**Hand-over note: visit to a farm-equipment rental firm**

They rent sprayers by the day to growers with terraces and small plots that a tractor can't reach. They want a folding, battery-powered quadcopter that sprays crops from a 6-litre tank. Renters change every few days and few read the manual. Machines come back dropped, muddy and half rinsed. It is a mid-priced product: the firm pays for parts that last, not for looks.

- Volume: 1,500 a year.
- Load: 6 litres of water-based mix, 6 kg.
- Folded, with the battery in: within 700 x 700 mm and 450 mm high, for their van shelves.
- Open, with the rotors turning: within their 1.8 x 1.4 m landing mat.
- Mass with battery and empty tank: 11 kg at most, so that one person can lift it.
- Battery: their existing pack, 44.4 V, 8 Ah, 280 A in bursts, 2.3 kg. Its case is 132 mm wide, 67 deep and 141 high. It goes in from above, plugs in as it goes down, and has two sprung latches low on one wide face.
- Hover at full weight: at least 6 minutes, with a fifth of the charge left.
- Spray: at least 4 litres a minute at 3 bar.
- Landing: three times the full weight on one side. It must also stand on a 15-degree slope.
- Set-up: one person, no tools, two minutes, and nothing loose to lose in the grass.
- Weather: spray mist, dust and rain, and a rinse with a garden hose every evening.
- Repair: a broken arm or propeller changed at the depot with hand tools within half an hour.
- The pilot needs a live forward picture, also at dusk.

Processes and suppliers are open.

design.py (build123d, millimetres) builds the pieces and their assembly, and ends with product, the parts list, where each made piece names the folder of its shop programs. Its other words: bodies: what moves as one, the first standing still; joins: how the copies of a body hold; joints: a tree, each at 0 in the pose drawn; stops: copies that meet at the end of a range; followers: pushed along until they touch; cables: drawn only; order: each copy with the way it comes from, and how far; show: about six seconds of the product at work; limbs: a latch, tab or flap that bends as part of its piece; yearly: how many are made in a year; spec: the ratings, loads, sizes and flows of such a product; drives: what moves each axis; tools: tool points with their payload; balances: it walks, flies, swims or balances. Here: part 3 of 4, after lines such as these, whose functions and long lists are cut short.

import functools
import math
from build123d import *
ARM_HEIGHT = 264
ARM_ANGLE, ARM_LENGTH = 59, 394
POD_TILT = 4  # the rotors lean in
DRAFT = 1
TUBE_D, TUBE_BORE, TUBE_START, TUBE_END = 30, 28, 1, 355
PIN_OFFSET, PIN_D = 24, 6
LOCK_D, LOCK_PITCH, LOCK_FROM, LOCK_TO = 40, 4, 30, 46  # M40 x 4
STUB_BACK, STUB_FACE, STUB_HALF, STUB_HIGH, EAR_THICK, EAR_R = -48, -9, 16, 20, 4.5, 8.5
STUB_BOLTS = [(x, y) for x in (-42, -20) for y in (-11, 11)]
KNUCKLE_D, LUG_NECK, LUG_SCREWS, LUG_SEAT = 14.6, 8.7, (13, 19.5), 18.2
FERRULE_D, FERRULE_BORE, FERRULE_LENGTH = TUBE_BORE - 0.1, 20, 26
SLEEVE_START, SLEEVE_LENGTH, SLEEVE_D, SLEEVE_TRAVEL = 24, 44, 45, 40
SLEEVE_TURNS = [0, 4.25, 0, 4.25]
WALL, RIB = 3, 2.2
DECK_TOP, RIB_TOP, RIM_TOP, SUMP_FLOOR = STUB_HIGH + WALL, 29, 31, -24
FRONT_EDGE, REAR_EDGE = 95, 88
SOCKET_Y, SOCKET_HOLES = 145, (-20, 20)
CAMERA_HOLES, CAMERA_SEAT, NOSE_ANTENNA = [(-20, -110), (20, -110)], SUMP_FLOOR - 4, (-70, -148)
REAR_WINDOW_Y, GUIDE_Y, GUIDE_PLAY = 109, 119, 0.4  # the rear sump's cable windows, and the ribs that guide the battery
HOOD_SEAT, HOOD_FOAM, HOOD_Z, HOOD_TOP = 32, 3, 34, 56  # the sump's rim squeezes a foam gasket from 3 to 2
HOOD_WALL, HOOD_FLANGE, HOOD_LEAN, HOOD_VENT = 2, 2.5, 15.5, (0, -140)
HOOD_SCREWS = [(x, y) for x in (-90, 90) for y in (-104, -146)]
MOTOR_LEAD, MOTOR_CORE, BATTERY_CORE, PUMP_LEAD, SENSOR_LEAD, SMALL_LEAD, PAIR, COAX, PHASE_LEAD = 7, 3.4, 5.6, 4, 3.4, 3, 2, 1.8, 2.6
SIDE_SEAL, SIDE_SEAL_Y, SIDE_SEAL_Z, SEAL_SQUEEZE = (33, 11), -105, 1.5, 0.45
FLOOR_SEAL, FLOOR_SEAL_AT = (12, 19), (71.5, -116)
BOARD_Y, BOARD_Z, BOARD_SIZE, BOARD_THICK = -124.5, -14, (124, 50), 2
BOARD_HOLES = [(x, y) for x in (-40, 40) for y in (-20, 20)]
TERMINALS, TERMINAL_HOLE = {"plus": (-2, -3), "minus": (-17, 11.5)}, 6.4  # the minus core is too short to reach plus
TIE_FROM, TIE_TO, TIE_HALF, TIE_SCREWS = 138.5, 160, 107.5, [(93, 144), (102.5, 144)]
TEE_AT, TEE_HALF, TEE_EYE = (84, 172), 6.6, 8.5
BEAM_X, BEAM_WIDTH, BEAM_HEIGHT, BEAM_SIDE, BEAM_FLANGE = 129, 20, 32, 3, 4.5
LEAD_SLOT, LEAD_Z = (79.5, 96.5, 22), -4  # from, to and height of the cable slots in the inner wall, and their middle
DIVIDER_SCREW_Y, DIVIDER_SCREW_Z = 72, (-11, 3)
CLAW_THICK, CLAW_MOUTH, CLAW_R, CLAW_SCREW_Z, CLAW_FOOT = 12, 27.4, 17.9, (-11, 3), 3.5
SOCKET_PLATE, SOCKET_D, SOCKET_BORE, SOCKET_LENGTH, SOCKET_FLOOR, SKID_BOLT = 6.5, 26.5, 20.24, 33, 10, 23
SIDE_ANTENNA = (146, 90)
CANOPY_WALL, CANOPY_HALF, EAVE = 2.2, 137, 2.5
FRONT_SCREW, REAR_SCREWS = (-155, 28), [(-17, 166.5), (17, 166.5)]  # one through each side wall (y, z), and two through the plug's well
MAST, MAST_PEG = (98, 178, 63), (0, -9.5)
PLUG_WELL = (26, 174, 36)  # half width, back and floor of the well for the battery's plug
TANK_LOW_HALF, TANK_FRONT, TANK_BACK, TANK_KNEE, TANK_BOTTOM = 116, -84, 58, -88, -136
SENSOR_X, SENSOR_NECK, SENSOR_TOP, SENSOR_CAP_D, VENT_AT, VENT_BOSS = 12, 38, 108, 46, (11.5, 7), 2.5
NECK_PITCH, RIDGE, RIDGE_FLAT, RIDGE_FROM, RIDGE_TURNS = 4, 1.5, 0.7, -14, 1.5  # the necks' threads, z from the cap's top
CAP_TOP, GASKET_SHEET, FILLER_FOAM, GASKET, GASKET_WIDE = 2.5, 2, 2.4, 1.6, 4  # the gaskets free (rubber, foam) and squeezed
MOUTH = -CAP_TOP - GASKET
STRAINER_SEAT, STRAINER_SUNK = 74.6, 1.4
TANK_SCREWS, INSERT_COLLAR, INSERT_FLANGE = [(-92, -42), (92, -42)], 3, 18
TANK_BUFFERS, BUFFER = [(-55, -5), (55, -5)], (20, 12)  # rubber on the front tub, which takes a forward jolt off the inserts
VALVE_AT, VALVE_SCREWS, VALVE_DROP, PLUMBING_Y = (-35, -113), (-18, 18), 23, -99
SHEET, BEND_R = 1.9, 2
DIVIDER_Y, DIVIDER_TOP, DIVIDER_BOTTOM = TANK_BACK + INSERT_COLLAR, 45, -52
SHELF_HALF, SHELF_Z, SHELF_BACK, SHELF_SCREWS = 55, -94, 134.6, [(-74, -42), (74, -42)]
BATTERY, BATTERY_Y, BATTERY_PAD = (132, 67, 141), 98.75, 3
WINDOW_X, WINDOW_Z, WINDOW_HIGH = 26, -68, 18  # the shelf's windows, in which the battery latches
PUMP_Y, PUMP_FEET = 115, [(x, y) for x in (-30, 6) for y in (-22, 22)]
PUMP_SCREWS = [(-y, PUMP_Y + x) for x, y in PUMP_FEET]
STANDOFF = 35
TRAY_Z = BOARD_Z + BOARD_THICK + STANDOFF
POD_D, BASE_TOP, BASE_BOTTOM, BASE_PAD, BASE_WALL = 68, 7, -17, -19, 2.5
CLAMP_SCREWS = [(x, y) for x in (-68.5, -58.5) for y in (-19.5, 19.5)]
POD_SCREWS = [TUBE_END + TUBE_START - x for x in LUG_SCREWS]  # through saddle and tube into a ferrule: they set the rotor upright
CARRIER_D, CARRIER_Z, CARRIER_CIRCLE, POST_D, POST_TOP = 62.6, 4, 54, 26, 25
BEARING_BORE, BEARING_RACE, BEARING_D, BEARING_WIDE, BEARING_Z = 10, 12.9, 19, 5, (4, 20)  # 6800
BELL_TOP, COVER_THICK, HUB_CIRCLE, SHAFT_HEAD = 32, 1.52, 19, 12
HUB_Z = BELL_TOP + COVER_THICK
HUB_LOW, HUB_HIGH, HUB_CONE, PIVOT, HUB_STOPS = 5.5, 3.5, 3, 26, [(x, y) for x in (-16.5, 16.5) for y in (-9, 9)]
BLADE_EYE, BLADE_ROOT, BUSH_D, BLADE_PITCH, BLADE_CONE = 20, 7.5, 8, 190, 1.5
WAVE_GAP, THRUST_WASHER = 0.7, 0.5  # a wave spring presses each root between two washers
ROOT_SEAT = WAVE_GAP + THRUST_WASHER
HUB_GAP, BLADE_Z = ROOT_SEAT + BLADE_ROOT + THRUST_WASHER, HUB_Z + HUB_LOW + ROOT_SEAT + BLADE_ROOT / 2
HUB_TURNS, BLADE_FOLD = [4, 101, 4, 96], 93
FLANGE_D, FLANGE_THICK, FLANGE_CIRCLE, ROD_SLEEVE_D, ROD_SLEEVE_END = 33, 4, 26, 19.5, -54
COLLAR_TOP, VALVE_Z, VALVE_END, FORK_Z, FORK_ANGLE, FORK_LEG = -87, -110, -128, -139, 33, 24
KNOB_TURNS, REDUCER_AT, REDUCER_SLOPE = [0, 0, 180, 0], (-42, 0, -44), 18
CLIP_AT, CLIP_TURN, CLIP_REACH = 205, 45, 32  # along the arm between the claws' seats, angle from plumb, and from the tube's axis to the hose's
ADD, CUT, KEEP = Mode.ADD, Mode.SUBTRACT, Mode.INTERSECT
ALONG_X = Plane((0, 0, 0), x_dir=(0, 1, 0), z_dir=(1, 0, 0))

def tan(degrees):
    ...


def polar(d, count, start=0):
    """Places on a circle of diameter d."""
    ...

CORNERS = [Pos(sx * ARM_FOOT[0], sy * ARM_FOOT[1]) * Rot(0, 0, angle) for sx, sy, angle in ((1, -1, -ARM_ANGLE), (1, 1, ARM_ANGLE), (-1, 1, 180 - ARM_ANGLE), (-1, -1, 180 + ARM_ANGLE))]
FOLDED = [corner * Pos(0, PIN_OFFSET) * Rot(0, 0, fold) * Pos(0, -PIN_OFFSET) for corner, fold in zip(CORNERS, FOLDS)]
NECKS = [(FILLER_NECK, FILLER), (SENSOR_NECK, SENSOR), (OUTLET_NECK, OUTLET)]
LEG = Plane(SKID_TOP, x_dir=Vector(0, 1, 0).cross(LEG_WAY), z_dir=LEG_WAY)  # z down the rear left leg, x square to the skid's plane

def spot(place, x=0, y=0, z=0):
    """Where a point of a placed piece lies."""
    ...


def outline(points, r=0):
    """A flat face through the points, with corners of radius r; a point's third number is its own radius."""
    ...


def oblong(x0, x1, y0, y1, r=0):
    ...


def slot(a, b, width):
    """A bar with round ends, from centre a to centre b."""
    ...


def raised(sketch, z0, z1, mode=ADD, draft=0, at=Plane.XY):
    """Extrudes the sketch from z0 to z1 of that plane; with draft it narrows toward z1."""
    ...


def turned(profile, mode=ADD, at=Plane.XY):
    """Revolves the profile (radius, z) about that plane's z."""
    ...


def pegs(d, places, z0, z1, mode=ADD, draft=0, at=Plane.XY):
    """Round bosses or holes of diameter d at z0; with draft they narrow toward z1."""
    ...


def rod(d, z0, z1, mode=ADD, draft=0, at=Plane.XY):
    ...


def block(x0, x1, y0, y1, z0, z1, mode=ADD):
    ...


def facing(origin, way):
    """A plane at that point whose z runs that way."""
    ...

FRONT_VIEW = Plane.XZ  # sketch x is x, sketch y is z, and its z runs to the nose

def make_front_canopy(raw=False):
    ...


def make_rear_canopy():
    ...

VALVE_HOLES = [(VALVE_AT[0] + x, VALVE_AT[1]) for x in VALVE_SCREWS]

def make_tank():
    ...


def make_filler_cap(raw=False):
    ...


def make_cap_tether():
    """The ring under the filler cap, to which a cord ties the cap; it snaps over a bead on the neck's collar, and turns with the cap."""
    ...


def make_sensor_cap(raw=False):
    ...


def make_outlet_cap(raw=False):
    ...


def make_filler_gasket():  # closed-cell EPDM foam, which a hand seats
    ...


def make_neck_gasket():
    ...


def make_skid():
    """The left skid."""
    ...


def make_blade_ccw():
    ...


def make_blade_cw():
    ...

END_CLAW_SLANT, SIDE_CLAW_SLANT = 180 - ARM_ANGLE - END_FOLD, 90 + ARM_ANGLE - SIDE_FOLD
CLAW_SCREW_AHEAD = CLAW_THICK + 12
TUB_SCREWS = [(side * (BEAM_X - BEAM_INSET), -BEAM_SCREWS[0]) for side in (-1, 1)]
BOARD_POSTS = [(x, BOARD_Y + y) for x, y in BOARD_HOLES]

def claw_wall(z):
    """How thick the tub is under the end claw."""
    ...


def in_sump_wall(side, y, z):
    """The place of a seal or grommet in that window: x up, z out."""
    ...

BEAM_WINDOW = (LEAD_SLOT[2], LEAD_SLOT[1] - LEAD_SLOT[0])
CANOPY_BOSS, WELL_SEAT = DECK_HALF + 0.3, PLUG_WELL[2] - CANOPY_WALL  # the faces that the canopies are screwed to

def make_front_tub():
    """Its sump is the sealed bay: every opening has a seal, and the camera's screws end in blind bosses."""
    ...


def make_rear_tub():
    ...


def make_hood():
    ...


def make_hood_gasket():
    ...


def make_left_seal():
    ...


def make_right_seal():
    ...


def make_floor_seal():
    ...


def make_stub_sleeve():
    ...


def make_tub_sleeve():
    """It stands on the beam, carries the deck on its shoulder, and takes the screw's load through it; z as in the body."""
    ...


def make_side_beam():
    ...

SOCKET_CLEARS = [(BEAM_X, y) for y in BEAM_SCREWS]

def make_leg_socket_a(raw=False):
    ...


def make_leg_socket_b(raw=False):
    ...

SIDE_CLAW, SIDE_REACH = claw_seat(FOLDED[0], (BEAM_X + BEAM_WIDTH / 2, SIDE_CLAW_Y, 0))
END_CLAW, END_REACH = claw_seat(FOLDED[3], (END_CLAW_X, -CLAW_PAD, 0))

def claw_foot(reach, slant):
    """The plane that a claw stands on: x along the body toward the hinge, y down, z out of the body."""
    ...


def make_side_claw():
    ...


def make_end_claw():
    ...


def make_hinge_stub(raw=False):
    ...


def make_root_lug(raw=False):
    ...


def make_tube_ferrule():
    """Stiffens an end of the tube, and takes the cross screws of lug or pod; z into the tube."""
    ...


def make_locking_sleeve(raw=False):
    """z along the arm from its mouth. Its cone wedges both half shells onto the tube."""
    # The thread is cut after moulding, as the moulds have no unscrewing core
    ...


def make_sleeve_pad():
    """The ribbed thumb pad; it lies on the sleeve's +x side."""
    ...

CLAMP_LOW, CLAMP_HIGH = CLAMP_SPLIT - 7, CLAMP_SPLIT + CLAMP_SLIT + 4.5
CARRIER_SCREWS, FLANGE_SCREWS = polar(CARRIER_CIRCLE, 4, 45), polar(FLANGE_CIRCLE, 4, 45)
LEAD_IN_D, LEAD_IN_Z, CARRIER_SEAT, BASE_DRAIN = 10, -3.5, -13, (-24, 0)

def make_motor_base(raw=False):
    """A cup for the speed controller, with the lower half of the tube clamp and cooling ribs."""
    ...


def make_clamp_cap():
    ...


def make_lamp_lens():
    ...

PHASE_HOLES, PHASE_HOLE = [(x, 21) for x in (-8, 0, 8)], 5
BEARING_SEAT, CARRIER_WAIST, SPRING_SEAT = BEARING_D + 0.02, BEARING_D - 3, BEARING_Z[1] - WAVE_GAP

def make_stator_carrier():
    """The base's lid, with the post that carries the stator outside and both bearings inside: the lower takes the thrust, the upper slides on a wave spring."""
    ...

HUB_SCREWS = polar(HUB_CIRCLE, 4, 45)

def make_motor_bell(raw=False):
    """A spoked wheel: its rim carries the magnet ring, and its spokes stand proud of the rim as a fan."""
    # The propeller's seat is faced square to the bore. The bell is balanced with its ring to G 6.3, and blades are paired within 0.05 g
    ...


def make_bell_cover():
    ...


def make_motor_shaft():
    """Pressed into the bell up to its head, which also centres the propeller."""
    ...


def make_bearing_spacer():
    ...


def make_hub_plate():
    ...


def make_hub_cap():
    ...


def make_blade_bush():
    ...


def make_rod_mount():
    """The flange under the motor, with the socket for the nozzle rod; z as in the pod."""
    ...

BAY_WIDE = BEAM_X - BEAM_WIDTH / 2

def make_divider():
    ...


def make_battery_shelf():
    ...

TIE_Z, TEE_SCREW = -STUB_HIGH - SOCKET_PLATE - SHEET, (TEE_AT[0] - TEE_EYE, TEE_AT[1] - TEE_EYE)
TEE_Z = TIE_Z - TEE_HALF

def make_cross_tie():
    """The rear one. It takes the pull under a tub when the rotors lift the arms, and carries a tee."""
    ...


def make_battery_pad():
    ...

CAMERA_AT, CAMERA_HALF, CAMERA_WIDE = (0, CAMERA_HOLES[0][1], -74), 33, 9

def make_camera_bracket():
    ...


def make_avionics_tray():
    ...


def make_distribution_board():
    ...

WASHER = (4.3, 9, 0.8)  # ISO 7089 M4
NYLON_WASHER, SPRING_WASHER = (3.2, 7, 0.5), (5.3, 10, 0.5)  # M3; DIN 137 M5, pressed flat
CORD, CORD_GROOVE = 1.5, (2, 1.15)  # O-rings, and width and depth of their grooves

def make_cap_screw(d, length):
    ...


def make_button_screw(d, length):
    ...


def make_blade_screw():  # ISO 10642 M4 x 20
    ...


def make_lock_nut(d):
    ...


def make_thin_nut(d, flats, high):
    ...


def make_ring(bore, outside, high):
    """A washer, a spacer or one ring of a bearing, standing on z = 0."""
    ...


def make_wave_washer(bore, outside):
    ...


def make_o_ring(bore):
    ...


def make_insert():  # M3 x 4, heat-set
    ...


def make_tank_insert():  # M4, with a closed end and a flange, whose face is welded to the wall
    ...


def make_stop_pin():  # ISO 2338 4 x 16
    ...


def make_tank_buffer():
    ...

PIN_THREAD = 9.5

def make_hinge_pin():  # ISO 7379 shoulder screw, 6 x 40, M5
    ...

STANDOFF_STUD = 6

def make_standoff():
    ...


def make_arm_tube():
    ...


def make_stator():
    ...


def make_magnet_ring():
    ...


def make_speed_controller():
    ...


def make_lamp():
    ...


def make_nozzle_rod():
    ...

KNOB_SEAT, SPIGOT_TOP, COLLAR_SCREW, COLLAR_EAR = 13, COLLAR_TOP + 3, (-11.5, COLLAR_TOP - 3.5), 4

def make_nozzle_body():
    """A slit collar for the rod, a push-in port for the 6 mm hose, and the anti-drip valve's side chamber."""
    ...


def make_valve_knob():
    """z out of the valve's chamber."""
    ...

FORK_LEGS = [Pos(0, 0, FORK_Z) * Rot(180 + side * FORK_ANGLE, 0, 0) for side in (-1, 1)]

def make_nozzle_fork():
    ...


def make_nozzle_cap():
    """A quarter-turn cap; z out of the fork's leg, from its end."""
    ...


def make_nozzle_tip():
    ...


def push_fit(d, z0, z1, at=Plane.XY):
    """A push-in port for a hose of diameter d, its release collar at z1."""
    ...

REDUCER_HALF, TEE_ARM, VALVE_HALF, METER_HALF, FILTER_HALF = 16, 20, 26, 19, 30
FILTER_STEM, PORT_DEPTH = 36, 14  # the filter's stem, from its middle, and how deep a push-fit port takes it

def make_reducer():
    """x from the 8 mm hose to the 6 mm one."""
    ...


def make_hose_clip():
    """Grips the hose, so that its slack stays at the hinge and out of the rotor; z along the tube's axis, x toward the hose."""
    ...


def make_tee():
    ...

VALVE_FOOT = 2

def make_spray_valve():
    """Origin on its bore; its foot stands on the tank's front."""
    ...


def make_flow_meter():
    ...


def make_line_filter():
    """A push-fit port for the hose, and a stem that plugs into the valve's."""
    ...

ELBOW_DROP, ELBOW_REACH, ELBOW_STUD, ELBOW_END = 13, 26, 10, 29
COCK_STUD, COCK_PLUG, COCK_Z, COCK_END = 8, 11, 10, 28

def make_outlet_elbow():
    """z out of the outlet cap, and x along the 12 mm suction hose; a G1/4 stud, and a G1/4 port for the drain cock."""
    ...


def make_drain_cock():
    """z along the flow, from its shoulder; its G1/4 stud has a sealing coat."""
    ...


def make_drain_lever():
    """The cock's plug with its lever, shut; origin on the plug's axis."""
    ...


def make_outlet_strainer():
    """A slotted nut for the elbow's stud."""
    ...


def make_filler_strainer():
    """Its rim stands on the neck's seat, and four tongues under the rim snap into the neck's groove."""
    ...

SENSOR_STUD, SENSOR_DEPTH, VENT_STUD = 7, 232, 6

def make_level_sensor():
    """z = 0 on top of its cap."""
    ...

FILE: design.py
@functools.cache
def make_vent():
    with BuildPart() as vent:
        turned([(1.2, -VENT_STUD), (2.5, -VENT_STUD), (2.5, 0), (4.6, 0), (4.2, 10, 1), (1.2, 10)])
        raised(Rot(0, 0, 40) * oblong(-0.8, 0.8, -5, 5), 7, 10, CUT)
    return vent.part


PUMP_AXIS, PUMP_HEAD, PUMP_MOTOR, PUMP_PORT = -28, -52, 44, (-40, 34)  # under its foot; ends along x; x and reach of the ports


@functools.cache
def make_pump():
    """z = 0 on its foot, which is uppermost; it draws at +y and delivers at -y."""
    at = ALONG_X.shift_origin((0, 0, PUMP_AXIS))
    with BuildPart() as pump:
        raised(oblong(PUMP_FEET[0][0] - 6, PUMP_FEET[-1][0] + 6, -28, 28, 6), 0, -3)
        pegs(8, PUMP_FEET, 0, -9)
        block(-24, 8, -9, 9, -10, -3)
        raised(oblong(-24, 24, -24, 24, 8), PUMP_HEAD, -24, at=at)  # head, with its valves
        pegs(5.5, polar(50, 4, 45), PUMP_HEAD - 2, PUMP_HEAD, at=at)
        pegs(14, [(PUMP_PORT[0], 0)], PUMP_AXIS - 23, PUMP_AXIS - 32)  # spring cap of the relief valve, which opens from outlet to inlet
        turned([(0, -24), (23, -24), (23, 4), (20, 10), (20, PUMP_MOTOR), (0, PUMP_MOTOR)], at=at)
        ports = facing((PUMP_PORT[0], 0, PUMP_AXIS), (0, 1, 0))
        push_fit(12, 20, PUMP_PORT[1], ports)
        push_fit(8, -20, -PUMP_PORT[1], ports)
        rod(6, -PUMP_PORT[1], PUMP_PORT[1], CUT, at=ports)
        rod(8.1, PUMP_MOTOR, 0, CUT, at=at)
        pegs(3, PUMP_FEET, 0, -8, CUT)
    return pump.part


@functools.cache
def make_pump_rotor():
    with BuildPart() as rotor:
        turned([(0, 0.05), (4, 0.05), (4, PUMP_MOTOR + 0.1), (20, PUMP_MOTOR + 0.1), (20, PUMP_MOTOR + 25, 2), (0, PUMP_MOTOR + 25)], at=ALONG_X)
    return rotor.part


# Electrics

BATTERY_Z = SHELF_Z + SHEET + BATTERY_PAD
SOCKET_FLANGE, SOCKET_TOP, SOCKET_POLES, SOCKET_WELL, LATCH_OUT = 3, 41, (-6, 6), 31, 2.2
PLUG_NOSE, SOCKET_TAIL, SOCKET_LEADS = (12, 5.2), 8.2, (10, -4)  # half sizes of the pack's nose; where the socket's cores leave it (y, and z of each)
HANDLE_SPAN, HANDLE_BAR, HANDLE_ROOM, HANDLE_SUNK = 90, 8, 24, 14


@functools.cache
def make_battery():
    """Its head reaches back over the socket, and plugs in as the pack goes down; the live contacts lie deep in its nose. A button on the handle draws in two sprung latches, which catch in the shelf."""
    (wide, deep, high), y = BATTERY, SOCKET_Y - BATTERY_Y
    plug, catch, bar = SOCKET_TOP + 0.5 - BATTERY_Z, WINDOW_Z + WINDOW_HIGH / 2 - BATTERY_Z, high - HANDLE_SUNK + HANDLE_ROOM
    with BuildPart() as battery:
        raised(oblong(-wide / 2, wide / 2, -deep / 2, deep / 2, 5), 0, high)
        chamfer(battery.edges().group_by(Axis.Z)[0], 3)
        raised(oblong(-20, 20, 0, y + 12, 5), plug, high - 0.5)
        raised(oblong(-PLUG_NOSE[0], PLUG_NOSE[0], y - PLUG_NOSE[1], y + PLUG_NOSE[1], 3), plug, SOCKET_WELL + 0.5 - BATTERY_Z)
        pegs(7, [(x, y) for x in SOCKET_POLES], SOCKET_WELL - BATTERY_Z, plug, CUT)
        for x in (-WINDOW_X, WINDOW_X):
            raised(outline([(-deep / 2, catch), (-deep / 2 - LATCH_OUT, catch), (-deep / 2 - LATCH_OUT, catch - 2), (-deep / 2, catch - 10)]), x - 8, x + 8, at=ALONG_X)
        raised(oblong(-HANDLE_SPAN / 2, HANDLE_SPAN / 2, -26, 26, 10), high, high - HANDLE_SUNK, CUT)
        raised(oblong(-HANDLE_SPAN / 2 - HANDLE_BAR, HANDLE_SPAN / 2 + HANDLE_BAR, high - HANDLE_SUNK - 2, bar + HANDLE_BAR, 10), -6, 6, at=FRONT_VIEW)
        raised(oblong(-HANDLE_SPAN / 2, HANDLE_SPAN / 2, high - HANDLE_SUNK, bar, 6), -6, 6, CUT, at=FRONT_VIEW)
        raised(slot((26, bar + HANDLE_BAR / 2), (38, bar + HANDLE_BAR / 2), 6), -6, -9, at=FRONT_VIEW)  # button
    return battery.part


@functools.cache
def make_battery_socket():
    """Two pins, which float 0.5, in a shroud with a lead-in; its cores leave to the right."""
    well = lambda more: oblong(-PLUG_NOSE[0] - more, PLUG_NOSE[0] + more, -PLUG_NOSE[1] - more, PLUG_NOSE[1] + more, 3 + more)
    with BuildPart() as socket:
        raised(slot(*[(x, 0) for x in SOCKET_HOLES], 10), RIB_TOP, RIB_TOP + SOCKET_FLANGE)
        raised(oblong(-12, 12, -6, SOCKET_TAIL + 3, 2), SOCKET_LEADS[1] - 4, RIB_TOP + 1)
        raised(well(2), RIB_TOP + 1, SOCKET_TOP)
        raised(well(0.5), SOCKET_WELL, SOCKET_TOP, CUT)
        raised(well(1.3), SOCKET_TOP, SOCKET_TOP - 1.4, CUT, 30)
        pegs(7, [(x, 0) for x in SOCKET_POLES], SOCKET_WELL, SOCKET_TOP - 1.5)
        pegs(3.3, [(x, 0) for x in SOCKET_HOLES], RIB_TOP, SOCKET_TOP, CUT)
    return socket.part


TERMINAL_HIGH, TERMINAL_TAP, LUG_PALM, LUG_REACH = 8, 7.5, 1.2, 20


@functools.cache
def make_terminal():
    """It stands on the board, and its spigot is soldered through."""
    with BuildPart() as terminal:
        rod(11, 0, TERMINAL_HIGH)
        rod(TERMINAL_HOLE - 0.1, 0, -BOARD_THICK - 1)
        rod(5, TERMINAL_HIGH, TERMINAL_HIGH - TERMINAL_TAP, CUT)
    return terminal.part


@functools.cache
def make_cable_lug():
    """Its barrel points to -x."""
    with BuildPart() as lug:
        raised(outline([(5, -5.5, 4.5), (5, 5.5, 4.5), (-9, 3), (-9, -3)]), 0, LUG_PALM)
        pegs(7, [(0, LUG_PALM / 2)], -8, -LUG_REACH, at=ALONG_X)
        pegs(BATTERY_CORE, [(0, LUG_PALM / 2)], -10, -LUG_REACH, CUT, at=ALONG_X)
        rod(5.3, 0, LUG_PALM, CUT)
    return lug.part


@functools.cache
def make_grommet(wide, high, r, wall, thick=1.0):
    """A rubber edging with two lips, for a hole of that size in a wall that lies from z = 0 up."""
    hole = lambda more: oblong(-wide / 2 - more, wide / 2 + more, -high / 2 - more, high / 2 + more, r + more)
    with BuildPart() as grommet:
        raised(hole(0), 0, wall)
        raised(hole(1), wall, wall + 1)
        raised(hole(0.5), -1, 0)
        raised(hole(-thick), -1, wall + 1, CUT)
    return grommet.part


PLUG_HALF = 19


@functools.cache
def make_pump_plug():
    with BuildPart() as plug:
        turned([(2.25, -PLUG_HALF), (3.2, -PLUG_HALF), (4.4, -13), (6.2, -12), (6.2, -2), (5.4, -2), (5.4, 11), (3.2, PLUG_HALF), (2.25, PLUG_HALF)], at=ALONG_X)
    return plug.part


CONTROLLER, RECEIVER, POWER_MODULE, DAMPER = (54, 40, 20), (24, 32, 14), (40, 28, 11), 3
CONTROLLER_X, RECEIVER_X, MODULE_Y = -9, 32, 5


@functools.cache
def make_case(size):
    """A boxed unit or a pad, standing on z = 0."""
    with BuildPart() as case:
        raised(oblong(-size[0] / 2, size[0] / 2, -size[1] / 2, size[1] / 2, 3), 0, size[2])
    return case.part


CAMERA_TILT = 15  # set by hand, and clamped by its two screws


@functools.cache
def make_camera():
    """It looks to -y, with a lamp on each side of the lens."""
    with BuildPart() as camera:
        raised(oblong(-12, 12, -12, 12, 2.5), -CAMERA_HALF, CAMERA_HALF, at=ALONG_X)
        rod(16, 12, 16, at=FRONT_VIEW)
        rod(11, 16, 14.5, CUT, 30, FRONT_VIEW)
        for side in (-1, 1):
            raised(oblong(*sorted((side * 14, side * 26)), -6, 6, 2), 12, 11, CUT, at=FRONT_VIEW)
            rod(3, side * CAMERA_HALF, side * (CAMERA_HALF - 8), CUT, at=ALONG_X)
    return camera.part


ANTENNA_STUD, GNSS_STUD, GNSS_HIGH = 11, 8, 37


@functools.cache
def make_antenna():
    """It hangs from its SMA bulkhead at z = 0."""
    with BuildPart() as antenna:
        turned([(0, ANTENNA_STUD), (3.17, ANTENNA_STUD), (3.17, 0), (4.6, 0), (4.6, -12), (3.4, -13), (3.4, -22), (5.2, -23), (5, -92), (3.9, -110, 1.5), (0, -110)])
    return antenna.part


@functools.cache
def make_gnss_antenna():
    with BuildPart() as post:
        turned([(0, -GNSS_STUD), (5, -GNSS_STUD), (5, 0), (13, 0), (13, 2), (10.5, 3), (10.5, GNSS_HIGH, 1.2), (0, GNSS_HIGH)])
        pegs(2.6, [MAST_PEG], 0, -2)  # on the compass's forward mark
    return post.part


# Where the pieces stand

BODY, HALF_TURN, FLIP = Pos(0, 0, ARM_HEIGHT), Rot(0, 0, 180), Rot(180, 0, 0)
TO_X, TO_Y = Rot(0, 90, 0), Rot(-90, 0, 0)  # turn a piece's z that way
ENDS = [BODY, BODY * HALF_TURN]  # front and rear, or left and right
STUBS, ARMS = [BODY * corner for corner in CORNERS], [BODY * arm for arm in FOLDED]
SLEEVES = [arm * Pos(SLEEVE_START + turns * LOCK_PITCH, 0, 0) * TO_X * Rot(0, 0, turns * 360) for arm, turns in zip(ARMS, SLEEVE_TURNS)]
PODS = [arm * Pos(ARM_LENGTH, 0, 0) * Rot(0, -POD_TILT, 0) for arm in ARMS]
HUBS = [pod * Rot(0, 0, turn) for pod, turn in zip(PODS, HUB_TURNS)]
BLADES = [hub * Pos(side * PIVOT, 0, BLADE_Z) * Rot(0, 0, 90 + side * (BLADE_FOLD - 90)) for hub in HUBS for side in (1, -1)]
BLADE_SEATS = [blade * Pos(0, 0, -BLADE_ROOT / 2 - ROOT_SEAT) for blade in BLADES]
HUB_CAP_Z = HUB_Z + HUB_LOW + HUB_GAP
VALVES = [pod * Rot(0, 0, turn) for pod, turn in zip(PODS, KNOB_TURNS)]
NOZZLES = [pod * leg * Pos(0, 0, FORK_LEG) for pod in PODS for leg in FORK_LEGS]
REDUCERS = [pod * Pos(REDUCER_AT) * Rot(0, REDUCER_SLOPE, 0) for pod in PODS]
HOSE_CLIPS = [arm * Pos(CLIP_AT, 0, 0) * TO_X * Rot(0, 0, CLIP_TURN) for arm in ARMS]
SIDE_FEET = [end * SIDE_CLAW * claw_foot(SIDE_REACH, SIDE_CLAW_SLANT).location for end in ENDS]
END_FEET = [end * END_CLAW * claw_foot(END_REACH, END_CLAW_SLANT).location for end in ENDS]
SKID_BOLT_AT, SKID_BOLT_HALF = LEG.from_local_coords((0, 0, SKID_BOLT)), (SOCKET_D + 1.4) / 2 - (SKID_BOLT + 8 - 3.5) * tan(DRAFT)
SKID_BOLTS = [end * facing((SKID_BOLT_AT.X, side * SKID_BOLT_AT.Y, SKID_BOLT_AT.Z), LEG.x_dir * math.copysign(1, LEG.x_dir.X)).location for end in ENDS for side in (1, -1)]
FILLER_CAP, SENSOR_CAP, OUTLET_CAP = (BODY * cap for _, cap in NECKS)
ELBOW = OUTLET_CAP * HALF_TURN
DRAIN_COCK = ELBOW * Pos(0, 0, ELBOW_END)
PUMP = BODY * Pos(0, PUMP_Y, SHELF_Z) * Rot(0, 0, 90)
SPRAY_VALVE = BODY * Pos(VALVE_AT[0], PLUMBING_Y, VALVE_AT[1] - VALVE_DROP)
LINE_FILTER = SPRAY_VALVE * Pos(VALVE_HALF - PORT_DEPTH + FILTER_STEM, 0, 0)
FLOW_METER = BODY * Pos(-30, -74, -181)
TEES = [BODY * Pos(132, -60, -70) * Rot(0, 0, 90), *[BODY * Pos(TEE_AT[0], end * TEE_AT[1], TEE_Z) * turn for end, turn in ((-1, Rot(90, 0, 0)), (1, ALONG_X.location))]]  # main, front and rear
TEE_SCREWS = [BODY * Pos(TEE_SCREW[0], end * TEE_SCREW[1], TIE_Z) for end in (-1, 1)]
PUMP_PLUG = BODY * Pos(34, -62, -192) * Rot(0, 25, 0)
TRAY = BODY * Pos(0, BOARD_Y, TRAY_Z)
CAMERA = BODY * Pos(CAMERA_AT) * Rot(CAMERA_TILT, 0, 0)
ANTENNAS = [(BODY * Pos(*NOSE_ANTENNA, SUMP_FLOOR), WALL), (BODY * Pos(*SIDE_ANTENNA, -STUB_HIGH - SOCKET_PLATE), SOCKET_PLATE)]  # and the wall that each passes
TANK_INSERTS = [*[BODY * Pos(x, TANK_BACK, z) * TO_Y for x, z in TANK_SCREWS], *[BODY * Pos(x, TANK_FRONT, z) * TO_Y * FLIP for x, z in VALVE_HOLES]]
FLANKS = [BODY * Pos(0, *FRONT_SCREW) * Rot(0, side * 90, 0) for side in (1, -1)]
FRONT_INSERTS = [*[BODY * Pos(x, y, z) for places, z in ((BOARD_POSTS, BOARD_Z), (HOOD_SCREWS, HOOD_Z)) for x, y in places], *[BODY * Pos(x, y, CAMERA_SEAT) * FLIP for x, y in CAMERA_HOLES], *[flank * Pos(0, 0, CANOPY_BOSS) for flank in FLANKS]]
REAR_INSERTS = [*[BODY * Pos(x, SOCKET_Y, RIB_TOP) for x in SOCKET_HOLES], *[BODY * Pos(x, y, WELL_SEAT) for x, y in REAR_SCREWS], *[BODY * Pos(x, SOCKET_Y, SUMP_FLOOR) * FLIP for x in SOCKET_HOLES]]
POLES = [BODY * Pos(x, BOARD_Y + y, BOARD_Z + BOARD_THICK) for x, y in TERMINALS.values()]
FERRULES = [arm * end.location for arm in ARMS for end in (ALONG_X.offset(TUBE_START), Plane((TUBE_END, 0, 0), x_dir=(0, 0, -1), z_dir=(-1, 0, 0)))]

if __name__ == "__main__":
    assembly = Compound(children=[
        BODY * make_front_tub(),  # Front tub-1
        ENDS[1] * make_rear_tub(),  # Rear tub-1
        *[end * Pos(BEAM_X, 0, 0) * make_side_beam() for end in ENDS],  # Side beam
        *[end * Pos(x, y, DECK_TOP) * make_ring(*WASHER) for end in ENDS for x, y in TUB_SCREWS],  # Tub washer
        *[end * Pos(x, y, DECK_TOP + WASHER[2]) * make_cap_screw(4, 16) for end in ENDS for x, y in TUB_SCREWS],  # Tub screw
        *[end * Pos(x, y) * make_tub_sleeve() for end in ENDS for x, y in TUB_SCREWS],  # Tub sleeve
        *[place * make_insert() for place in FRONT_INSERTS + REAR_INSERTS],  # Insert
        *[end * Pos(BAY_WIDE + BEAM_SIDE, side * sum(LEAD_SLOT[:2]) / 2, LEAD_Z) * Rot(0, -90, 0) * make_grommet(*BEAM_WINDOW, 5, BEAM_SIDE) for end in ENDS for side in (1, -1)],  # Beam grommet
        *[BODY * in_sump_wall(side, REAR_WINDOW_Y, LEAD_Z) * make_grommet(*BEAM_WINDOW, 5, BEAM_SIDE) for side in (1, -1)],  # Beam grommet
        BODY * in_sump_wall(1, SIDE_SEAL_Y, SIDE_SEAL_Z) * make_left_seal(),  # Left seal-1
        BODY * in_sump_wall(-1, SIDE_SEAL_Y, SIDE_SEAL_Z) * make_right_seal(),  # Right seal-1
        BODY * Pos(*FLOOR_SEAL_AT, SUMP_FLOOR) * make_floor_seal(),  # Floor seal-1
        *[BODY * Pos(x, -FRONT_EDGE - (STUB_HIGH - z) * tan(DRAFT), z) * Rot(-90 - DRAFT, 0, 0) * make_tank_buffer() for x, z in TANK_BUFFERS],  # Tank buffer
        BODY * make_divider(),  # Divider-1
        *[BODY * Pos(side * (BAY_WIDE - SHEET), DIVIDER_SCREW_Y, z) * Rot(0, -side * 90, 0) * make_button_screw(3, 5) for side in (1, -1) for z in DIVIDER_SCREW_Z],  # Divider screw
        BODY * make_battery_shelf(),  # Battery shelf-1
        *[BODY * Pos(x, DIVIDER_Y, z) * TO_Y * FLIP * make_button_screw(4, 10) for x, z in SHELF_SCREWS],  # Shelf screw
        *[BODY * Pos(x, DIVIDER_Y + 2 * SHEET, z) * TO_Y * make_lock_nut(4) for x, z in SHELF_SCREWS],  # Shelf nut
        *[BODY * Pos(x, SOCKET_Y, SUMP_FLOOR - SHEET) * FLIP * make_button_screw(3, 6) for x in SOCKET_HOLES],  # Hanger screw
        BODY * Pos(0, BATTERY_Y, SHELF_Z + SHEET) * make_battery_pad(),  # Battery pad-1

        *[stub * make_hinge_stub() for stub in STUBS],  # Hinge stub
        *[stub * Pos(x, y, -STUB_HIGH) * make_stub_sleeve() for stub in STUBS for x, y in STUB_BOLTS],  # Stub sleeve
        *[stub * Pos(x, y, RIB_TOP) * make_ring(*WASHER) for stub in STUBS for x, y in STUB_BOLTS],  # Stub washer
        *[stub * Pos(x, y, RIB_TOP + WASHER[2]) * make_cap_screw(4, 55) for stub in STUBS for x, y in STUB_BOLTS],  # Stub bolt
        *[end * make_leg_socket_a() for end in ENDS],  # Leg socket A
        *[end * make_leg_socket_b() for end in ENDS],  # Leg socket B
        *[end * Pos(x, side * y, -STUB_HIGH - SOCKET_PLATE) * FLIP * make_cap_screw(4, 12) for end in ENDS for side in (1, -1) for x, y in SOCKET_CLEARS],  # Socket screw
        *[end * Pos(0, 0, TIE_Z) * make_cross_tie() for end in ENDS[::-1]],  # Cross tie
        *[end * Pos(side * x, y, TIE_Z) * FLIP * make_button_screw(4, 8) for end in ENDS[::-1] for side in (1, -1) for x, y in TIE_SCREWS],  # Tie screw
        *[end * make_skid() for end in ENDS],  # Skid
        *[bolt * Pos(0, 0, SKID_BOLT_HALF) * make_button_screw(4, 35) for bolt in SKID_BOLTS],  # Skid bolt
        *[bolt * FLIP * Pos(0, 0, SKID_BOLT_HALF) * make_lock_nut(4) for bolt in SKID_BOLTS],  # Skid nut
        *[end * SIDE_CLAW * make_side_claw() for end in ENDS],  # Side claw
        *[foot * Pos(CLAW_SCREW_AHEAD, -z, CLAW_FOOT) * make_button_screw(3, 8) for foot in SIDE_FEET for z in CLAW_SCREW_Z],  # Side claw screw
        *[end * END_CLAW * make_end_claw() for end in ENDS],  # End claw
        *[foot * Pos(CLAW_SCREW_AHEAD, -z, CLAW_FOOT) * make_button_screw(3, 14) for foot in END_FEET for z in CLAW_SCREW_Z],  # End claw screw
        *[foot * Pos(CLAW_SCREW_AHEAD, -z, -claw_wall(z)) * FLIP * make_ring(*NYLON_WASHER) for foot in END_FEET for z in CLAW_SCREW_Z],  # Sealing washer
        *[foot * Pos(CLAW_SCREW_AHEAD, -z, -claw_wall(z) - NYLON_WASHER[2]) * FLIP * make_lock_nut(3) for foot in END_FEET for z in CLAW_SCREW_Z],  # End claw nut
        BODY * make_front_canopy(),  # Front canopy-1
        BODY * make_rear_canopy(),  # Rear canopy-1
        *[place * make_button_screw(3, 8) for place in (*[flank * Pos(0, 0, CANOPY_HALF) for flank in FLANKS], *[BODY * Pos(x, y, PLUG_WELL[2]) for x, y in REAR_SCREWS])],  # Canopy screw
        BODY * make_tank(),  # Tank-1
        *[place * make_tank_insert() for place in TANK_INSERTS],  # Tank insert
        *[BODY * Pos(x, DIVIDER_Y + SHEET, z) * TO_Y * make_button_screw(4, 8) for x, z in TANK_SCREWS],  # Tank screw
        FILLER_CAP * make_filler_cap(),  # Filler cap-1
        FILLER_CAP * Pos(0, 0, -CAP_TOP - FILLER_FOAM) * make_filler_gasket(),  # Filler gasket-1
        FILLER_CAP * make_cap_tether(),  # Cap tether-1
        FILLER_CAP * Pos(0, 0, MOUTH - STRAINER_SUNK) * make_filler_strainer(),  # Filler strainer-1
        SENSOR_CAP * make_sensor_cap(),  # Sensor cap-1
        OUTLET_CAP * make_outlet_cap(),  # Outlet cap-1
        *[cap * Pos(0, 0, -CAP_TOP - GASKET_SHEET) * make_neck_gasket() for cap in (SENSOR_CAP, OUTLET_CAP)],  # Neck gasket
        SENSOR_CAP * make_level_sensor(),  # Level sensor-1
        SENSOR_CAP * Pos(0, 0, -CAP_TOP - CORD_GROOVE[1] / 2) * make_o_ring(8),  # Sensor seal-1
        SENSOR_CAP * make_thin_nut(8, 13, 4),  # Sensor nut-1
        SENSOR_CAP * Pos(*VENT_AT, VENT_BOSS) * make_vent(),  # Vent-1
        ELBOW * make_outlet_elbow(),  # Outlet elbow-1
        ELBOW * Pos(0, 0, CORD_GROOVE[1] / 2) * make_o_ring(13),  # Outlet seal-1
        OUTLET_CAP * Pos(0, 0, -CAP_TOP) * FLIP * make_outlet_strainer(),  # Outlet strainer-1
        DRAIN_COCK * make_drain_cock(),  # Drain cock-1
        DRAIN_COCK * Pos(0, 0, COCK_Z) * make_drain_lever(),  # Drain lever-1
        PUMP * make_pump(),  # Pump-1
        PUMP * Pos(0, 0, PUMP_AXIS) * make_pump_rotor(),  # Pump rotor-1
        *[BODY * Pos(x, y, SHELF_Z + SHEET) * make_button_screw(3, 8) for x, y in PUMP_SCREWS],  # Pump screw
        PUMP_PLUG * make_pump_plug(),  # Pump plug-1
        LINE_FILTER * make_line_filter(),  # Line filter-1
        SPRAY_VALVE * make_spray_valve(),  # Spray valve-1
        *[place * Pos(0, 0, INSERT_COLLAR + VALVE_FOOT) * make_button_screw(4, 8) for place in TANK_INSERTS[2:]],  # Valve screw
        FLOW_METER * make_flow_meter(),  # Flow meter-1
        *[place * make_tee() for place in TEES],  # Tee
        *[place * Pos(0, 0, SHEET) * make_button_screw(3, 20) for place in TEE_SCREWS],  # Tee screw
        *[place * Pos(0, 0, -2 * TEE_HALF) * FLIP * make_lock_nut(3) for place in TEE_SCREWS],  # Tee nut
        BODY * Pos(0, BATTERY_Y, BATTERY_Z) * make_battery(),  # Battery-1
        BODY * Pos(0, SOCKET_Y, 0) * make_battery_socket(),  # Battery socket-1
        *[BODY * Pos(x, SOCKET_Y, RIB_TOP + SOCKET_FLANGE) * make_button_screw(3, 8) for x in SOCKET_HOLES],  # Plug screw
        BODY * Pos(0, BOARD_Y, BOARD_Z) * make_distribution_board(),  # Distribution board-1
        *[pole * make_terminal() for pole in POLES],  # Terminal
        *[pole * Pos(0, 0, TERMINAL_HIGH) * make_cable_lug() for pole in POLES],  # Cable lug
        *[pole * Pos(0, 0, TERMINAL_HIGH + LUG_PALM) * make_ring(*SPRING_WASHER) for pole in POLES],  # Terminal washer
        *[pole * Pos(0, 0, TERMINAL_HIGH + LUG_PALM + SPRING_WASHER[2]) * make_button_screw(5, 8) for pole in POLES],  # Terminal screw
        *[BODY * Pos(x, y, BOARD_Z + BOARD_THICK) * make_standoff() for x, y in BOARD_POSTS],  # Standoff
        TRAY * make_avionics_tray(),  # Avionics tray-1
        *[TRAY * Pos(x, y, SHEET) * make_button_screw(3, 8) for x, y in BOARD_HOLES],  # Tray screw
        TRAY * Pos(CONTROLLER_X, 0, SHEET) * make_case((*CONTROLLER[:2], DAMPER)),  # Damping pad-1
        TRAY * Pos(CONTROLLER_X, 0, SHEET + DAMPER) * make_case(CONTROLLER),  # Flight controller-1
        TRAY * Pos(RECEIVER_X, 0, SHEET) * make_case(RECEIVER),  # Receiver-1
        TRAY * Pos(0, MODULE_Y, 0) * FLIP * make_case(POWER_MODULE),  # Power module-1
        BODY * make_hood(),  # Hood-1
        BODY * make_hood_gasket(),  # Hood gasket-1
        BODY * Pos(*HOOD_VENT, HOOD_TOP) * make_case((14, 14, 0.3)),  # Vent patch-1
        *[BODY * Pos(x, y, HOOD_Z + HOOD_FLANGE) * make_button_screw(3, 8) for x, y in HOOD_SCREWS],  # Hood screw
        BODY * make_camera_bracket(),  # Camera bracket-1
        *[BODY * Pos(x, y, CAMERA_SEAT - SHEET) * FLIP * make_button_screw(3, 6) for x, y in CAMERA_HOLES],  # Bracket screw
        CAMERA * make_camera(),  # Camera-1
        *[CAMERA * Rot(0, side * 90, 0) * Pos(0, 0, CAMERA_HALF + SHEET) * make_cap_screw(3, 8) for side in (1, -1)],  # Camera screw
        *[place * make_antenna() for place, _ in ANTENNAS],  # Antenna
        *[place * Pos(0, 0, wall) * make_thin_nut(6.35, 8, 2) for place, wall in ANTENNAS],  # Antenna nut
        BODY * Pos(MAST) * make_gnss_antenna(),  # GNSS antenna-1
        BODY * Pos(MAST) * FLIP * Pos(0, 0, CANOPY_WALL) * make_thin_nut(10, 13, 3),  # GNSS nut-1
        *[stub * Pos(0, PIN_OFFSET, STUB_HIGH) * make_hinge_pin() for stub in STUBS],  # Hinge pin
        *[stub * Pos(0, PIN_OFFSET, -STUB_HIGH) * FLIP * make_lock_nut(5) for stub in STUBS],  # Hinge nut
        *[arm * make_arm_tube() for arm in ARMS],  # Arm tube
        *[arm * make_root_lug() for arm in ARMS],  # Root lug
        *[ferrule * make_tube_ferrule() for ferrule in FERRULES],  # Tube ferrule
        *[ferrule * Pos(0, 0, FERRULE_LENGTH) * FLIP * make_grommet(FERRULE_BORE, FERRULE_BORE, FERRULE_BORE / 2, FERRULE_LENGTH) for ferrule in FERRULES],  # Ferrule grommet
        *[arm * Pos(x, LUG_SEAT, 0) * TO_Y * make_button_screw(3, 8) for arm in ARMS for x in LUG_SCREWS],  # Lug screw
        *[sleeve * make_locking_sleeve() for sleeve in SLEEVES],  # Locking sleeve
        *[sleeve * Rot(0, 0, turn) * make_sleeve_pad() for sleeve in SLEEVES for turn in (0, 180)],  # Sleeve pad
        *[pod * make_motor_base() for pod in PODS],  # Motor base
        *[pod * make_clamp_cap() for pod in PODS],  # Clamp cap
        *[pod * Pos(x, y, CLAMP_HIGH) * make_cap_screw(3, 12) for pod in PODS for x, y in CLAMP_SCREWS],  # Clamp screw
        *[arm * Pos(x, 0, -LUG_SEAT) * FLIP * make_button_screw(3, 8) for arm in ARMS for x in POD_SCREWS],  # Pod screw
        *[pod * Pos(-POD_D / 2 + BASE_WALL + 0.4, 0, LEAD_IN_Z) * Rot(0, -90, 0) * make_grommet(LEAD_IN_D, LEAD_IN_D, LEAD_IN_D / 2, BASE_WALL + 1.5) for pod in PODS],  # Pod grommet
        *[pod * make_lamp_lens() for pod in PODS],  # Lamp lens
        *[pod * make_speed_controller() for pod in PODS],  # Speed controller
        *[pod * make_lamp() for pod in PODS],  # Lamp
        *[pod * make_stator_carrier() for pod in PODS],  # Stator carrier
        *[pod * Pos(x, y, CARRIER_Z) * make_grommet(PHASE_HOLE, PHASE_HOLE, PHASE_HOLE / 2, BASE_TOP - CARRIER_Z, (PHASE_HOLE - PHASE_LEAD) / 2) for pod in PODS for x, y in PHASE_HOLES],  # Phase grommet
        *[pod * Pos(x, y, CARRIER_SEAT) * FLIP * make_cap_screw(3, 20) for pod in PODS for x, y in CARRIER_SCREWS],  # Carrier screw
        *[pod * make_stator() for pod in PODS],  # Stator
        *[pod * Pos(0, 0, z) * make_ring(BEARING_RACE + 0.1, BEARING_D, BEARING_WIDE) for pod in PODS for z in BEARING_Z],  # Bearing outer ring
        *[pod * Pos(0, 0, z) * make_ring(BEARING_BORE, BEARING_RACE, BEARING_WIDE) for pod in PODS for z in BEARING_Z],  # Bearing inner ring
        *[pod * Pos(0, 0, SPRING_SEAT) * make_wave_washer(15, BEARING_D - 0.2) for pod in PODS],  # Bearing spring
        *[hub * Pos(0, 0, BEARING_Z[0] + BEARING_WIDE) * make_bearing_spacer() for hub in HUBS],  # Bearing spacer
        *[hub * make_motor_shaft() for hub in HUBS],  # Motor shaft
        *[hub * Pos(0, 0, BEARING_Z[0] - 1) * make_ring(4.3, 12, 1) for hub in HUBS],  # Retaining washer
        *[hub * Pos(0, 0, BEARING_Z[0] - 1) * FLIP * make_button_screw(4, 8) for hub in HUBS],  # Retaining screw
        *[hub * make_motor_bell() for hub in HUBS],  # Motor bell
        *[hub * make_magnet_ring() for hub in HUBS],  # Magnet ring
        *[hub * Pos(0, 0, BELL_TOP) * make_bell_cover() for hub in HUBS],  # Bell cover
        *[hub * Pos(0, 0, HUB_Z) * make_hub_plate() for hub in HUBS],  # Hub plate
        *[hub * Pos(x, y, HUB_Z + HUB_LOW) * make_cap_screw(3, 12) for hub in HUBS for x, y in HUB_SCREWS],  # Hub screw
        *[hub * Pos(x, y, HUB_Z + 1.5) * make_stop_pin() for hub in HUBS for x, y in HUB_STOPS],  # Stop pin
        *[seat * make_blade_bush() for seat in BLADE_SEATS],  # Blade bush
        *[seat * make_wave_washer(8.4, 16) for seat in BLADE_SEATS],  # Wave washer
        *[seat * Pos(0, 0, z) * make_ring(BUSH_D + 0.2, 16, THRUST_WASHER) for seat in BLADE_SEATS for z in (WAVE_GAP, ROOT_SEAT + BLADE_ROOT)],  # Thrust washer
        *[blade * make_blade_cw() for blade in BLADES[0:2] + BLADES[4:6]],  # Blade CW
        *[blade * make_blade_ccw() for blade in BLADES[2:4] + BLADES[6:8]],  # Blade CCW
        *[hub * Pos(0, 0, HUB_CAP_Z) * make_hub_cap() for hub in HUBS],  # Hub cap
        *[seat * Pos(0, 0, HUB_GAP + HUB_HIGH + HUB_CONE) * make_blade_screw() for seat in BLADE_SEATS],  # Blade screw
        *[pod * make_rod_mount() for pod in PODS],  # Rod mount
        *[pod * Pos(x, y, BASE_PAD - FLANGE_THICK) * FLIP * make_button_screw(3, 8) for pod in PODS for x, y in FLANGE_SCREWS],  # Flange screw
        *[pod * make_nozzle_rod() for pod in PODS],  # Nozzle rod
        *[valve * make_nozzle_body() for valve in VALVES],  # Nozzle body
        *[valve * Pos(COLLAR_SCREW[0], COLLAR_EAR, COLLAR_SCREW[1]) * TO_Y * make_button_screw(3, 8) for valve in VALVES],  # Collar screw
        *[valve * Pos(KNOB_SEAT, 0, VALVE_Z) * TO_X * make_valve_knob() for valve in VALVES],  # Valve knob
        *[pod * make_nozzle_fork() for pod in PODS],  # Nozzle fork
        *[nozzle * make_nozzle_cap() for nozzle in NOZZLES],  # Nozzle cap
        *[nozzle * make_nozzle_tip() for nozzle in NOZZLES],  # Nozzle tip
        *[place * make_reducer() for place in REDUCERS],  # Reducer
        *[place * make_hose_clip() for place in HOSE_CLIPS],  # Hose clip
    ])


# The product

NYLON, DIE_CAST, ALLOY, SHEET_ALLOY = "PA6-GF30", "aluminium A380", "aluminium 6061-T6", "aluminium 5052-H32"
BLACK, PAINTED, ANODISED, GREY, WHITE = "#1c1c1e plastic", "#161616 paint", "#121214 anodised", "#b9b5b2 plastic", "#f4f1ea plastic"
CORNER_NAMES = ["front left", "rear left", "rear right", "front right"]


def made(name, material, finish, **more):
    return {name: {"folder": name.lower().replace(" ", "_"), "material": material, "finish": finish, **more}}


def unit(name, bought, material, finish, grams, **more):
    return {name: {"bought": bought, "material": material, "finish": finish, "grams": grams, **more}}


def standard(bought, *names, **more):
    return {name: {"bought": bought, **more} for name in names}


def thread(male, d, pitch, start, end):
    return {"male": male, "d": d, "pitch": pitch, "from": xyz(start), "to": xyz(end)}


def on_z(male, d, pitch, z0, z1, x=0, y=0):
    return thread(male, d, pitch, (x, y, z0), (x, y, z1))


def xyz(point):
    return [round(v, 4) for v in point]


def at(place, x=0, y=0, z=0):
    return xyz(spot(place, x, y, z))


def way(place, x=0, y=0, z=0):
    return xyz((spot(place, x, y, z) - spot(place)).normalized())


def copies(name, count=1, k=0):
    """The names of the k-th set of so many copies."""
    return [f"{name}-{k * count + n + 1}" for n in range(count)]


def one(name, k=0):
    return f"{name}-{k + 1}"


def put(names, direction=None, travel=40):
    names = [names] if isinstance(names, str) else names
    return {"put": names, "from": list(direction), "travel": travel} if direction else {"put": names}


def screwed_on(name, cap, travel):
    """A cap that comes down its axis and is screwed onto its neck."""
    return {"put": [name], "path": [xyz(Vector(way(cap, z=1)) * length) for length in (3 * NECK_PITCH, travel)], "lead": NECK_PITCH, "at": at(cap)}


def group(name, *steps):
    return {"group": name, "steps": list(steps)}


NOZZLE_UNIT = "twin flat-spray nozzle with anti-drip diaphragm, for a 14 mm rod, two 015 tips"
PUMP_UNIT = "brushless motor with diaphragm pump head, built-in relief valve 4.5 bar and controller, 5 L/min, 44.4 V 60 W"
COCK_UNIT = "drain cock G1/4 with a friction seat, 6 mm bore"
MOTOR_UNIT = "frameless brushless outrunner motor 6215, 24 slots 28 poles, 180 rpm/V, 44.4 V 2500 W"

PIECES = {
    **made("Front tub", NYLON, GREY), **made("Rear tub", NYLON, GREY), **made("Side beam", "aluminium 6063-T6", ANODISED),
    **made("Stub sleeve", "stainless steel 304", "steel"), **made("Tub sleeve", ALLOY, ANODISED), **made("Hood", "ASA", GREY), **made("Hood gasket", "foam", "black rubber"),
    **made("Left seal", "rubber EPDM", "black rubber"), **made("Right seal", "rubber EPDM", "black rubber"), **made("Floor seal", "rubber EPDM", "black rubber"),
    **made("Divider", SHEET_ALLOY, ANODISED), **made("Battery shelf", SHEET_ALLOY, ANODISED), **made("Cross tie", SHEET_ALLOY, ANODISED), **made("Battery pad", "rubber EPDM", "black rubber"),
    **made("Hinge stub", NYLON, BLACK), **made("Root lug", DIE_CAST, PAINTED), **made("Tube ferrule", ALLOY, ANODISED),
    **made("Locking sleeve", NYLON, BLACK), **made("Sleeve pad", "PA6", "#2c3fb0 plastic"),
    **made("Leg socket A", DIE_CAST, PAINTED), **made("Leg socket B", DIE_CAST, PAINTED), **made("Skid", "aluminium 6063-T6", "#3a3a3c anodised"),
    **made("Side claw", NYLON, BLACK), **made("End claw", NYLON, BLACK), **made("Front canopy", "ASA", GREY), **made("Rear canopy", "ASA", GREY),
    **made("Tank", "HDPE", WHITE), **made("Filler cap", "PP", BLACK), **made("Cap tether", "PP", BLACK),
    **made("Sensor cap", "PP", WHITE, threads=[on_z(False, 5, 0.8, VENT_BOSS, -CAP_TOP, *VENT_AT)]), **made("Outlet cap", "PP", WHITE),
    **made("Filler gasket", "foam", "black rubber"), **made("Neck gasket", "rubber EPDM", "black rubber"),
    **made("Distribution board", "FR4", BLACK), **made("Avionics tray", SHEET_ALLOY, "aluminium"), **made("Camera bracket", SHEET_ALLOY, ANODISED),
    **made("Motor base", DIE_CAST, PAINTED), **made("Clamp cap", DIE_CAST, PAINTED), **made("Lamp lens", "PC", "#f3ead9 clear"),
    **made("Stator carrier", ALLOY, ANODISED), **made("Bearing spacer", "stainless steel 303", "steel"), **made("Motor shaft", "stainless steel 420", "steel"), **made("Motor bell", DIE_CAST, PAINTED), **made("Bell cover", SHEET_ALLOY, ANODISED),
    **made("Hub plate", ALLOY, ANODISED), **made("Hub cap", ALLOY, ANODISED), **made("Blade bush", "stainless steel 303", "steel"),
    **made("Blade CW", NYLON, "#3b3837 plastic"), **made("Blade CCW", NYLON, "#3b3837 plastic"),
    **made("Rod mount", NYLON, BLACK),
    **standard("ISO4762 M4x55", "Stub bolt"), **standard("ISO4762 M4x16", "Tub screw"), **standard("ISO4762 M4x12", "Socket screw"),
    **standard("ISO4762 M3x20", "Carrier screw"), **standard("ISO4762 M3x12", "Clamp screw", "Hub screw", finish="steel"), **standard("ISO4762 M3x8", "Camera screw"),
    **standard("ISO7380 M4x35", "Skid bolt"), **standard("ISO7380 M4x10", "Shelf screw"), **standard("ISO7380 M4x8", "Retaining screw", "Tie screw"), **standard("ISO7380 M4x8", "Tank screw", "Valve screw", material="stainless steel 304", finish="steel"),
    **standard("ISO7380 M3x20", "Tee screw"), **standard("ISO7380 M3x14", "End claw screw", finish="steel"), **standard("ISO7380 M3x8", "Pump screw", "Plug screw", "Tray screw", "Hood screw", "Canopy screw", "Pod screw"),
    **standard("ISO7380 M3x8", "Side claw screw", "Lug screw", "Flange screw", "Collar screw", finish="steel"), **standard("ISO7380 M5x8", "Terminal screw", finish="steel"), **standard("DIN137 M5", "Terminal washer"), **standard("NYLON M3", "Sealing washer"),
    **standard("ISO7380 M3x6", "Hanger screw", "Bracket screw"), **standard("ISO7380 M3x5", "Divider screw"), **standard("ISO10642 M4x20", "Blade screw", finish="steel"),
    **standard("ISO7040 M5", "Hinge nut"), **standard("ISO10511 M4", "Skid nut", "Shelf nut"), **standard("ISO10511 M3", "End claw nut", "Tee nut"),
    **standard("ISO7089 M4", "Stub washer", "Tub washer"), **standard("ORING 8x1.5", "Sensor seal", material="rubber EPDM"), **standard("ORING 13x1.5", "Outlet seal", material="rubber EPDM"),
    **standard("INSERT M3x4", "Insert"), **standard("ISO2338 4x16", "Stop pin"), **standard("BEARING 6800", "Bearing outer ring", "Bearing inner ring"),
    **unit("Hinge pin", "shoulder screw ISO 7379, 6 x 40, M5", "stainless steel 304", "steel", 13, threads=[on_z(True, 5, 0.8, -2 * STUB_HIGH, -2 * STUB_HIGH - PIN_THREAD)]),
    **unit("Standoff", "hexagon standoff M3 x 35, male and female", ALLOY, "aluminium", 3, threads=[on_z(True, 3, 0.5, 0, -STANDOFF_STUD), on_z(False, 3, 0.5, STANDOFF, STANDOFF - 8)]),
    **unit("Tank insert", "spin-weld blind insert with a flange of 18 mm and a brass thread M4", "HDPE", WHITE, 2.5, threads=[on_z(False, 4, 0.7, INSERT_COLLAR, -6.5)]),
    **unit("Retaining washer", "large washer ISO 7093, M4", "stainless steel 304", "steel", 0.8),
    **unit("Beam grommet", "oblong rubber grommet 17 x 22", "rubber EPDM", "black rubber", 0.4), **unit("Pod grommet", "rubber grommet 10 mm", "rubber EPDM", "black rubber", 0.3),
    **unit("Ferrule grommet", "rubber sleeve grommet 20 x 26", "rubber EPDM", "black rubber", 2), **unit("Phase grommet", "rubber grommet 5 mm", "rubber EPDM", "black rubber", 0.1),
    **unit("Tank buffer", "self-adhesive rubber buffer 20 x 12", "rubber EPDM", "black rubber", 4), **unit("Vent patch", "waterproof membrane vent 14 x 14 on a self-adhesive PET carrier", "PET", WHITE, 0.1),
    **unit("Terminal", "solder-in screw terminal M5, tinned, 250 A", "brass C360", "steel", 6, threads=[on_z(False, 5, 0.8, TERMINAL_HIGH, TERMINAL_HIGH - TERMINAL_TAP)]),
    **unit("Cable lug", "crimp ring lug 8 AWG, M5, with an insulated barrel", "copper", "steel", 3),
    **unit("Bearing spring", "wave spring washer 15 x 18.8 x 0.2, 1.5 high when free, 20 N at 0.7", "stainless spring steel 301", "steel", 0.2, flexible=True),
    **unit("Thrust washer", "acetal thrust washer 8.2 x 16 x 0.5", "acetal (POM)", WHITE, 0.1),
    **unit("Wave washer", "wave spring washer 8.4 x 16 x 0.2, 1.3 high when free, 60 N at 0.7", "stainless spring steel 301", "steel", 0.2, flexible=True),
    **unit("Arm tube", "woven carbon fibre tube 30 x 28, cut and drilled", "carbon fibre", "#232326 plastic", 50),
    **unit("Nozzle rod", "woven carbon fibre tube 14 x 12, cut and slotted", "carbon fibre", "#2e2e30 plastic", 5),
    **unit("Stator", MOTOR_UNIT, "electrical steel M270-35A", "copper", 235), **unit("Magnet ring", MOTOR_UNIT, "mild steel S235", PAINTED, 72),
    **unit("Speed controller", "field-oriented speed controller, 44.4 V 80 A, potted, with bullet sockets and lamp output", "FR4", BLACK, 45),
    **unit("Lamp", "LED lamp board with reflector, 5 V 1 W", "FR4", WHITE, 2),
    **unit("Nozzle body", NOZZLE_UNIT, "acetal (POM)", BLACK, 12, threads=[thread(True, 15, 1, (KNOB_SEAT, 0, VALVE_Z), (KNOB_SEAT - 4, 0, VALVE_Z)), on_z(True, 14.4, 1, VALVE_END, VALVE_END + 7),
                                                                          thread(False, 3, 0.5, (COLLAR_SCREW[0], -0.5, COLLAR_SCREW[1]), (COLLAR_SCREW[0], -COLLAR_EAR, COLLAR_SCREW[1]))]),
    **unit("Valve knob", NOZZLE_UNIT, "acetal (POM)", BLACK, 6, threads=[on_z(False, 15, 1, -4, 0)]),
    **unit("Nozzle fork", NOZZLE_UNIT, "acetal (POM)", BLACK, 9, threads=[on_z(False, 14.4, 1, VALVE_END + 7, VALVE_END), *[thread(True, 11, 1, spot(leg, z=FORK_LEG), spot(leg, z=FORK_LEG - 5)) for leg in FORK_LEGS]]),
    **unit("Nozzle cap", NOZZLE_UNIT, "acetal (POM)", "#3fc98a plastic", 3, threads=[on_z(False, 11, 1, -5, 0)]),
    **unit("Nozzle tip", NOZZLE_UNIT, "acetal (POM)", "#8fd9a8 plastic", 1),
    **unit("Reducer", "push-fit reducer 8 to 6 mm", "acetal (POM)", BLACK, 5), **unit("Tee", "push-fit tee 8 mm", "acetal (POM)", BLACK, 8),
    **unit("Hose clip", "glue-on stand-off clip with a latched eye for 8 mm hose, saddle for 30 mm tube", "PA6", BLACK, 1.3),
    **unit("Pump", PUMP_UNIT, NYLON, BLACK, 300, threads=[on_z(False, 3, 0.5, 0, -8, x, y) for x, y in PUMP_FEET]), **unit("Pump rotor", PUMP_UNIT, "mild steel S235", PAINTED, 80),
    **unit("Pump plug", "sealed in-line plug and socket, 4 poles 5 A", "PA6", BLACK, 8), **unit("Spray valve", "solenoid water valve 12 V 4 W, 8 mm push-fit", "acetal (POM)", BLACK, 60),
    **unit("Flow meter", "turbine flow meter 0.2 to 6 L/min, 5 V pulses", "acetal (POM)", BLACK, 25), **unit("Line filter", "in-line filter with an 8 mm push-fit port and an 8 mm stem, 80 mesh, 10 bar", "PP", "#efead2 plastic", 18),
    **unit("Outlet elbow", "push-fit run tee 12 mm, G1/4 male and female", "acetal (POM)", BLACK, 18, threads=[on_z(True, 13.16, 1.337, 0, -ELBOW_STUD), on_z(False, 13.16, 1.337, ELBOW_END, ELBOW_END - COCK_STUD - 1)]),
    **unit("Drain cock", COCK_UNIT, "PP", BLACK, 7, threads=[on_z(True, 13.16, 1.337, 0, -COCK_STUD)]), **unit("Drain lever", COCK_UNIT, "acetal (POM)", BLACK, 3),
    **unit("Outlet strainer", "suction strainer G1/4", "PP", WHITE, 3, threads=[on_z(False, 13.16, 1.337, 0, 9)]), **unit("Filler strainer", "strainer basket 71 mm with four snap tongues, moulded to drawing", "PP", WHITE, 14),
    **unit("Level sensor", "float level sensor 5 V, M8 stud", "PP", BLACK, 25, threads=[on_z(True, 8, 1.25, SENSOR_STUD, -CAP_TOP)]),
    **unit("Sensor nut", "nylon thin nut M8", "PA6", BLACK, 0.6, threads=[on_z(False, 8, 1.25, 0, 4)]), **unit("Vent", "tank breather M5", "PP", "#b8b0a8 plastic", 1, threads=[on_z(True, 5, 0.8, 0, -VENT_STUD)]),
    **unit("Battery", "lithium polymer battery pack 12S 44.4 V 8 Ah 35 C in a hard case with a handle, two recessed contacts, two latches, protection board, fuse and thermistor", "ABS", BLACK, 2300),
    **unit("Battery socket", "anti-spark battery socket 250 A with two shrouded, floating pins", "PA6", "#e0b020 plastic", 35),
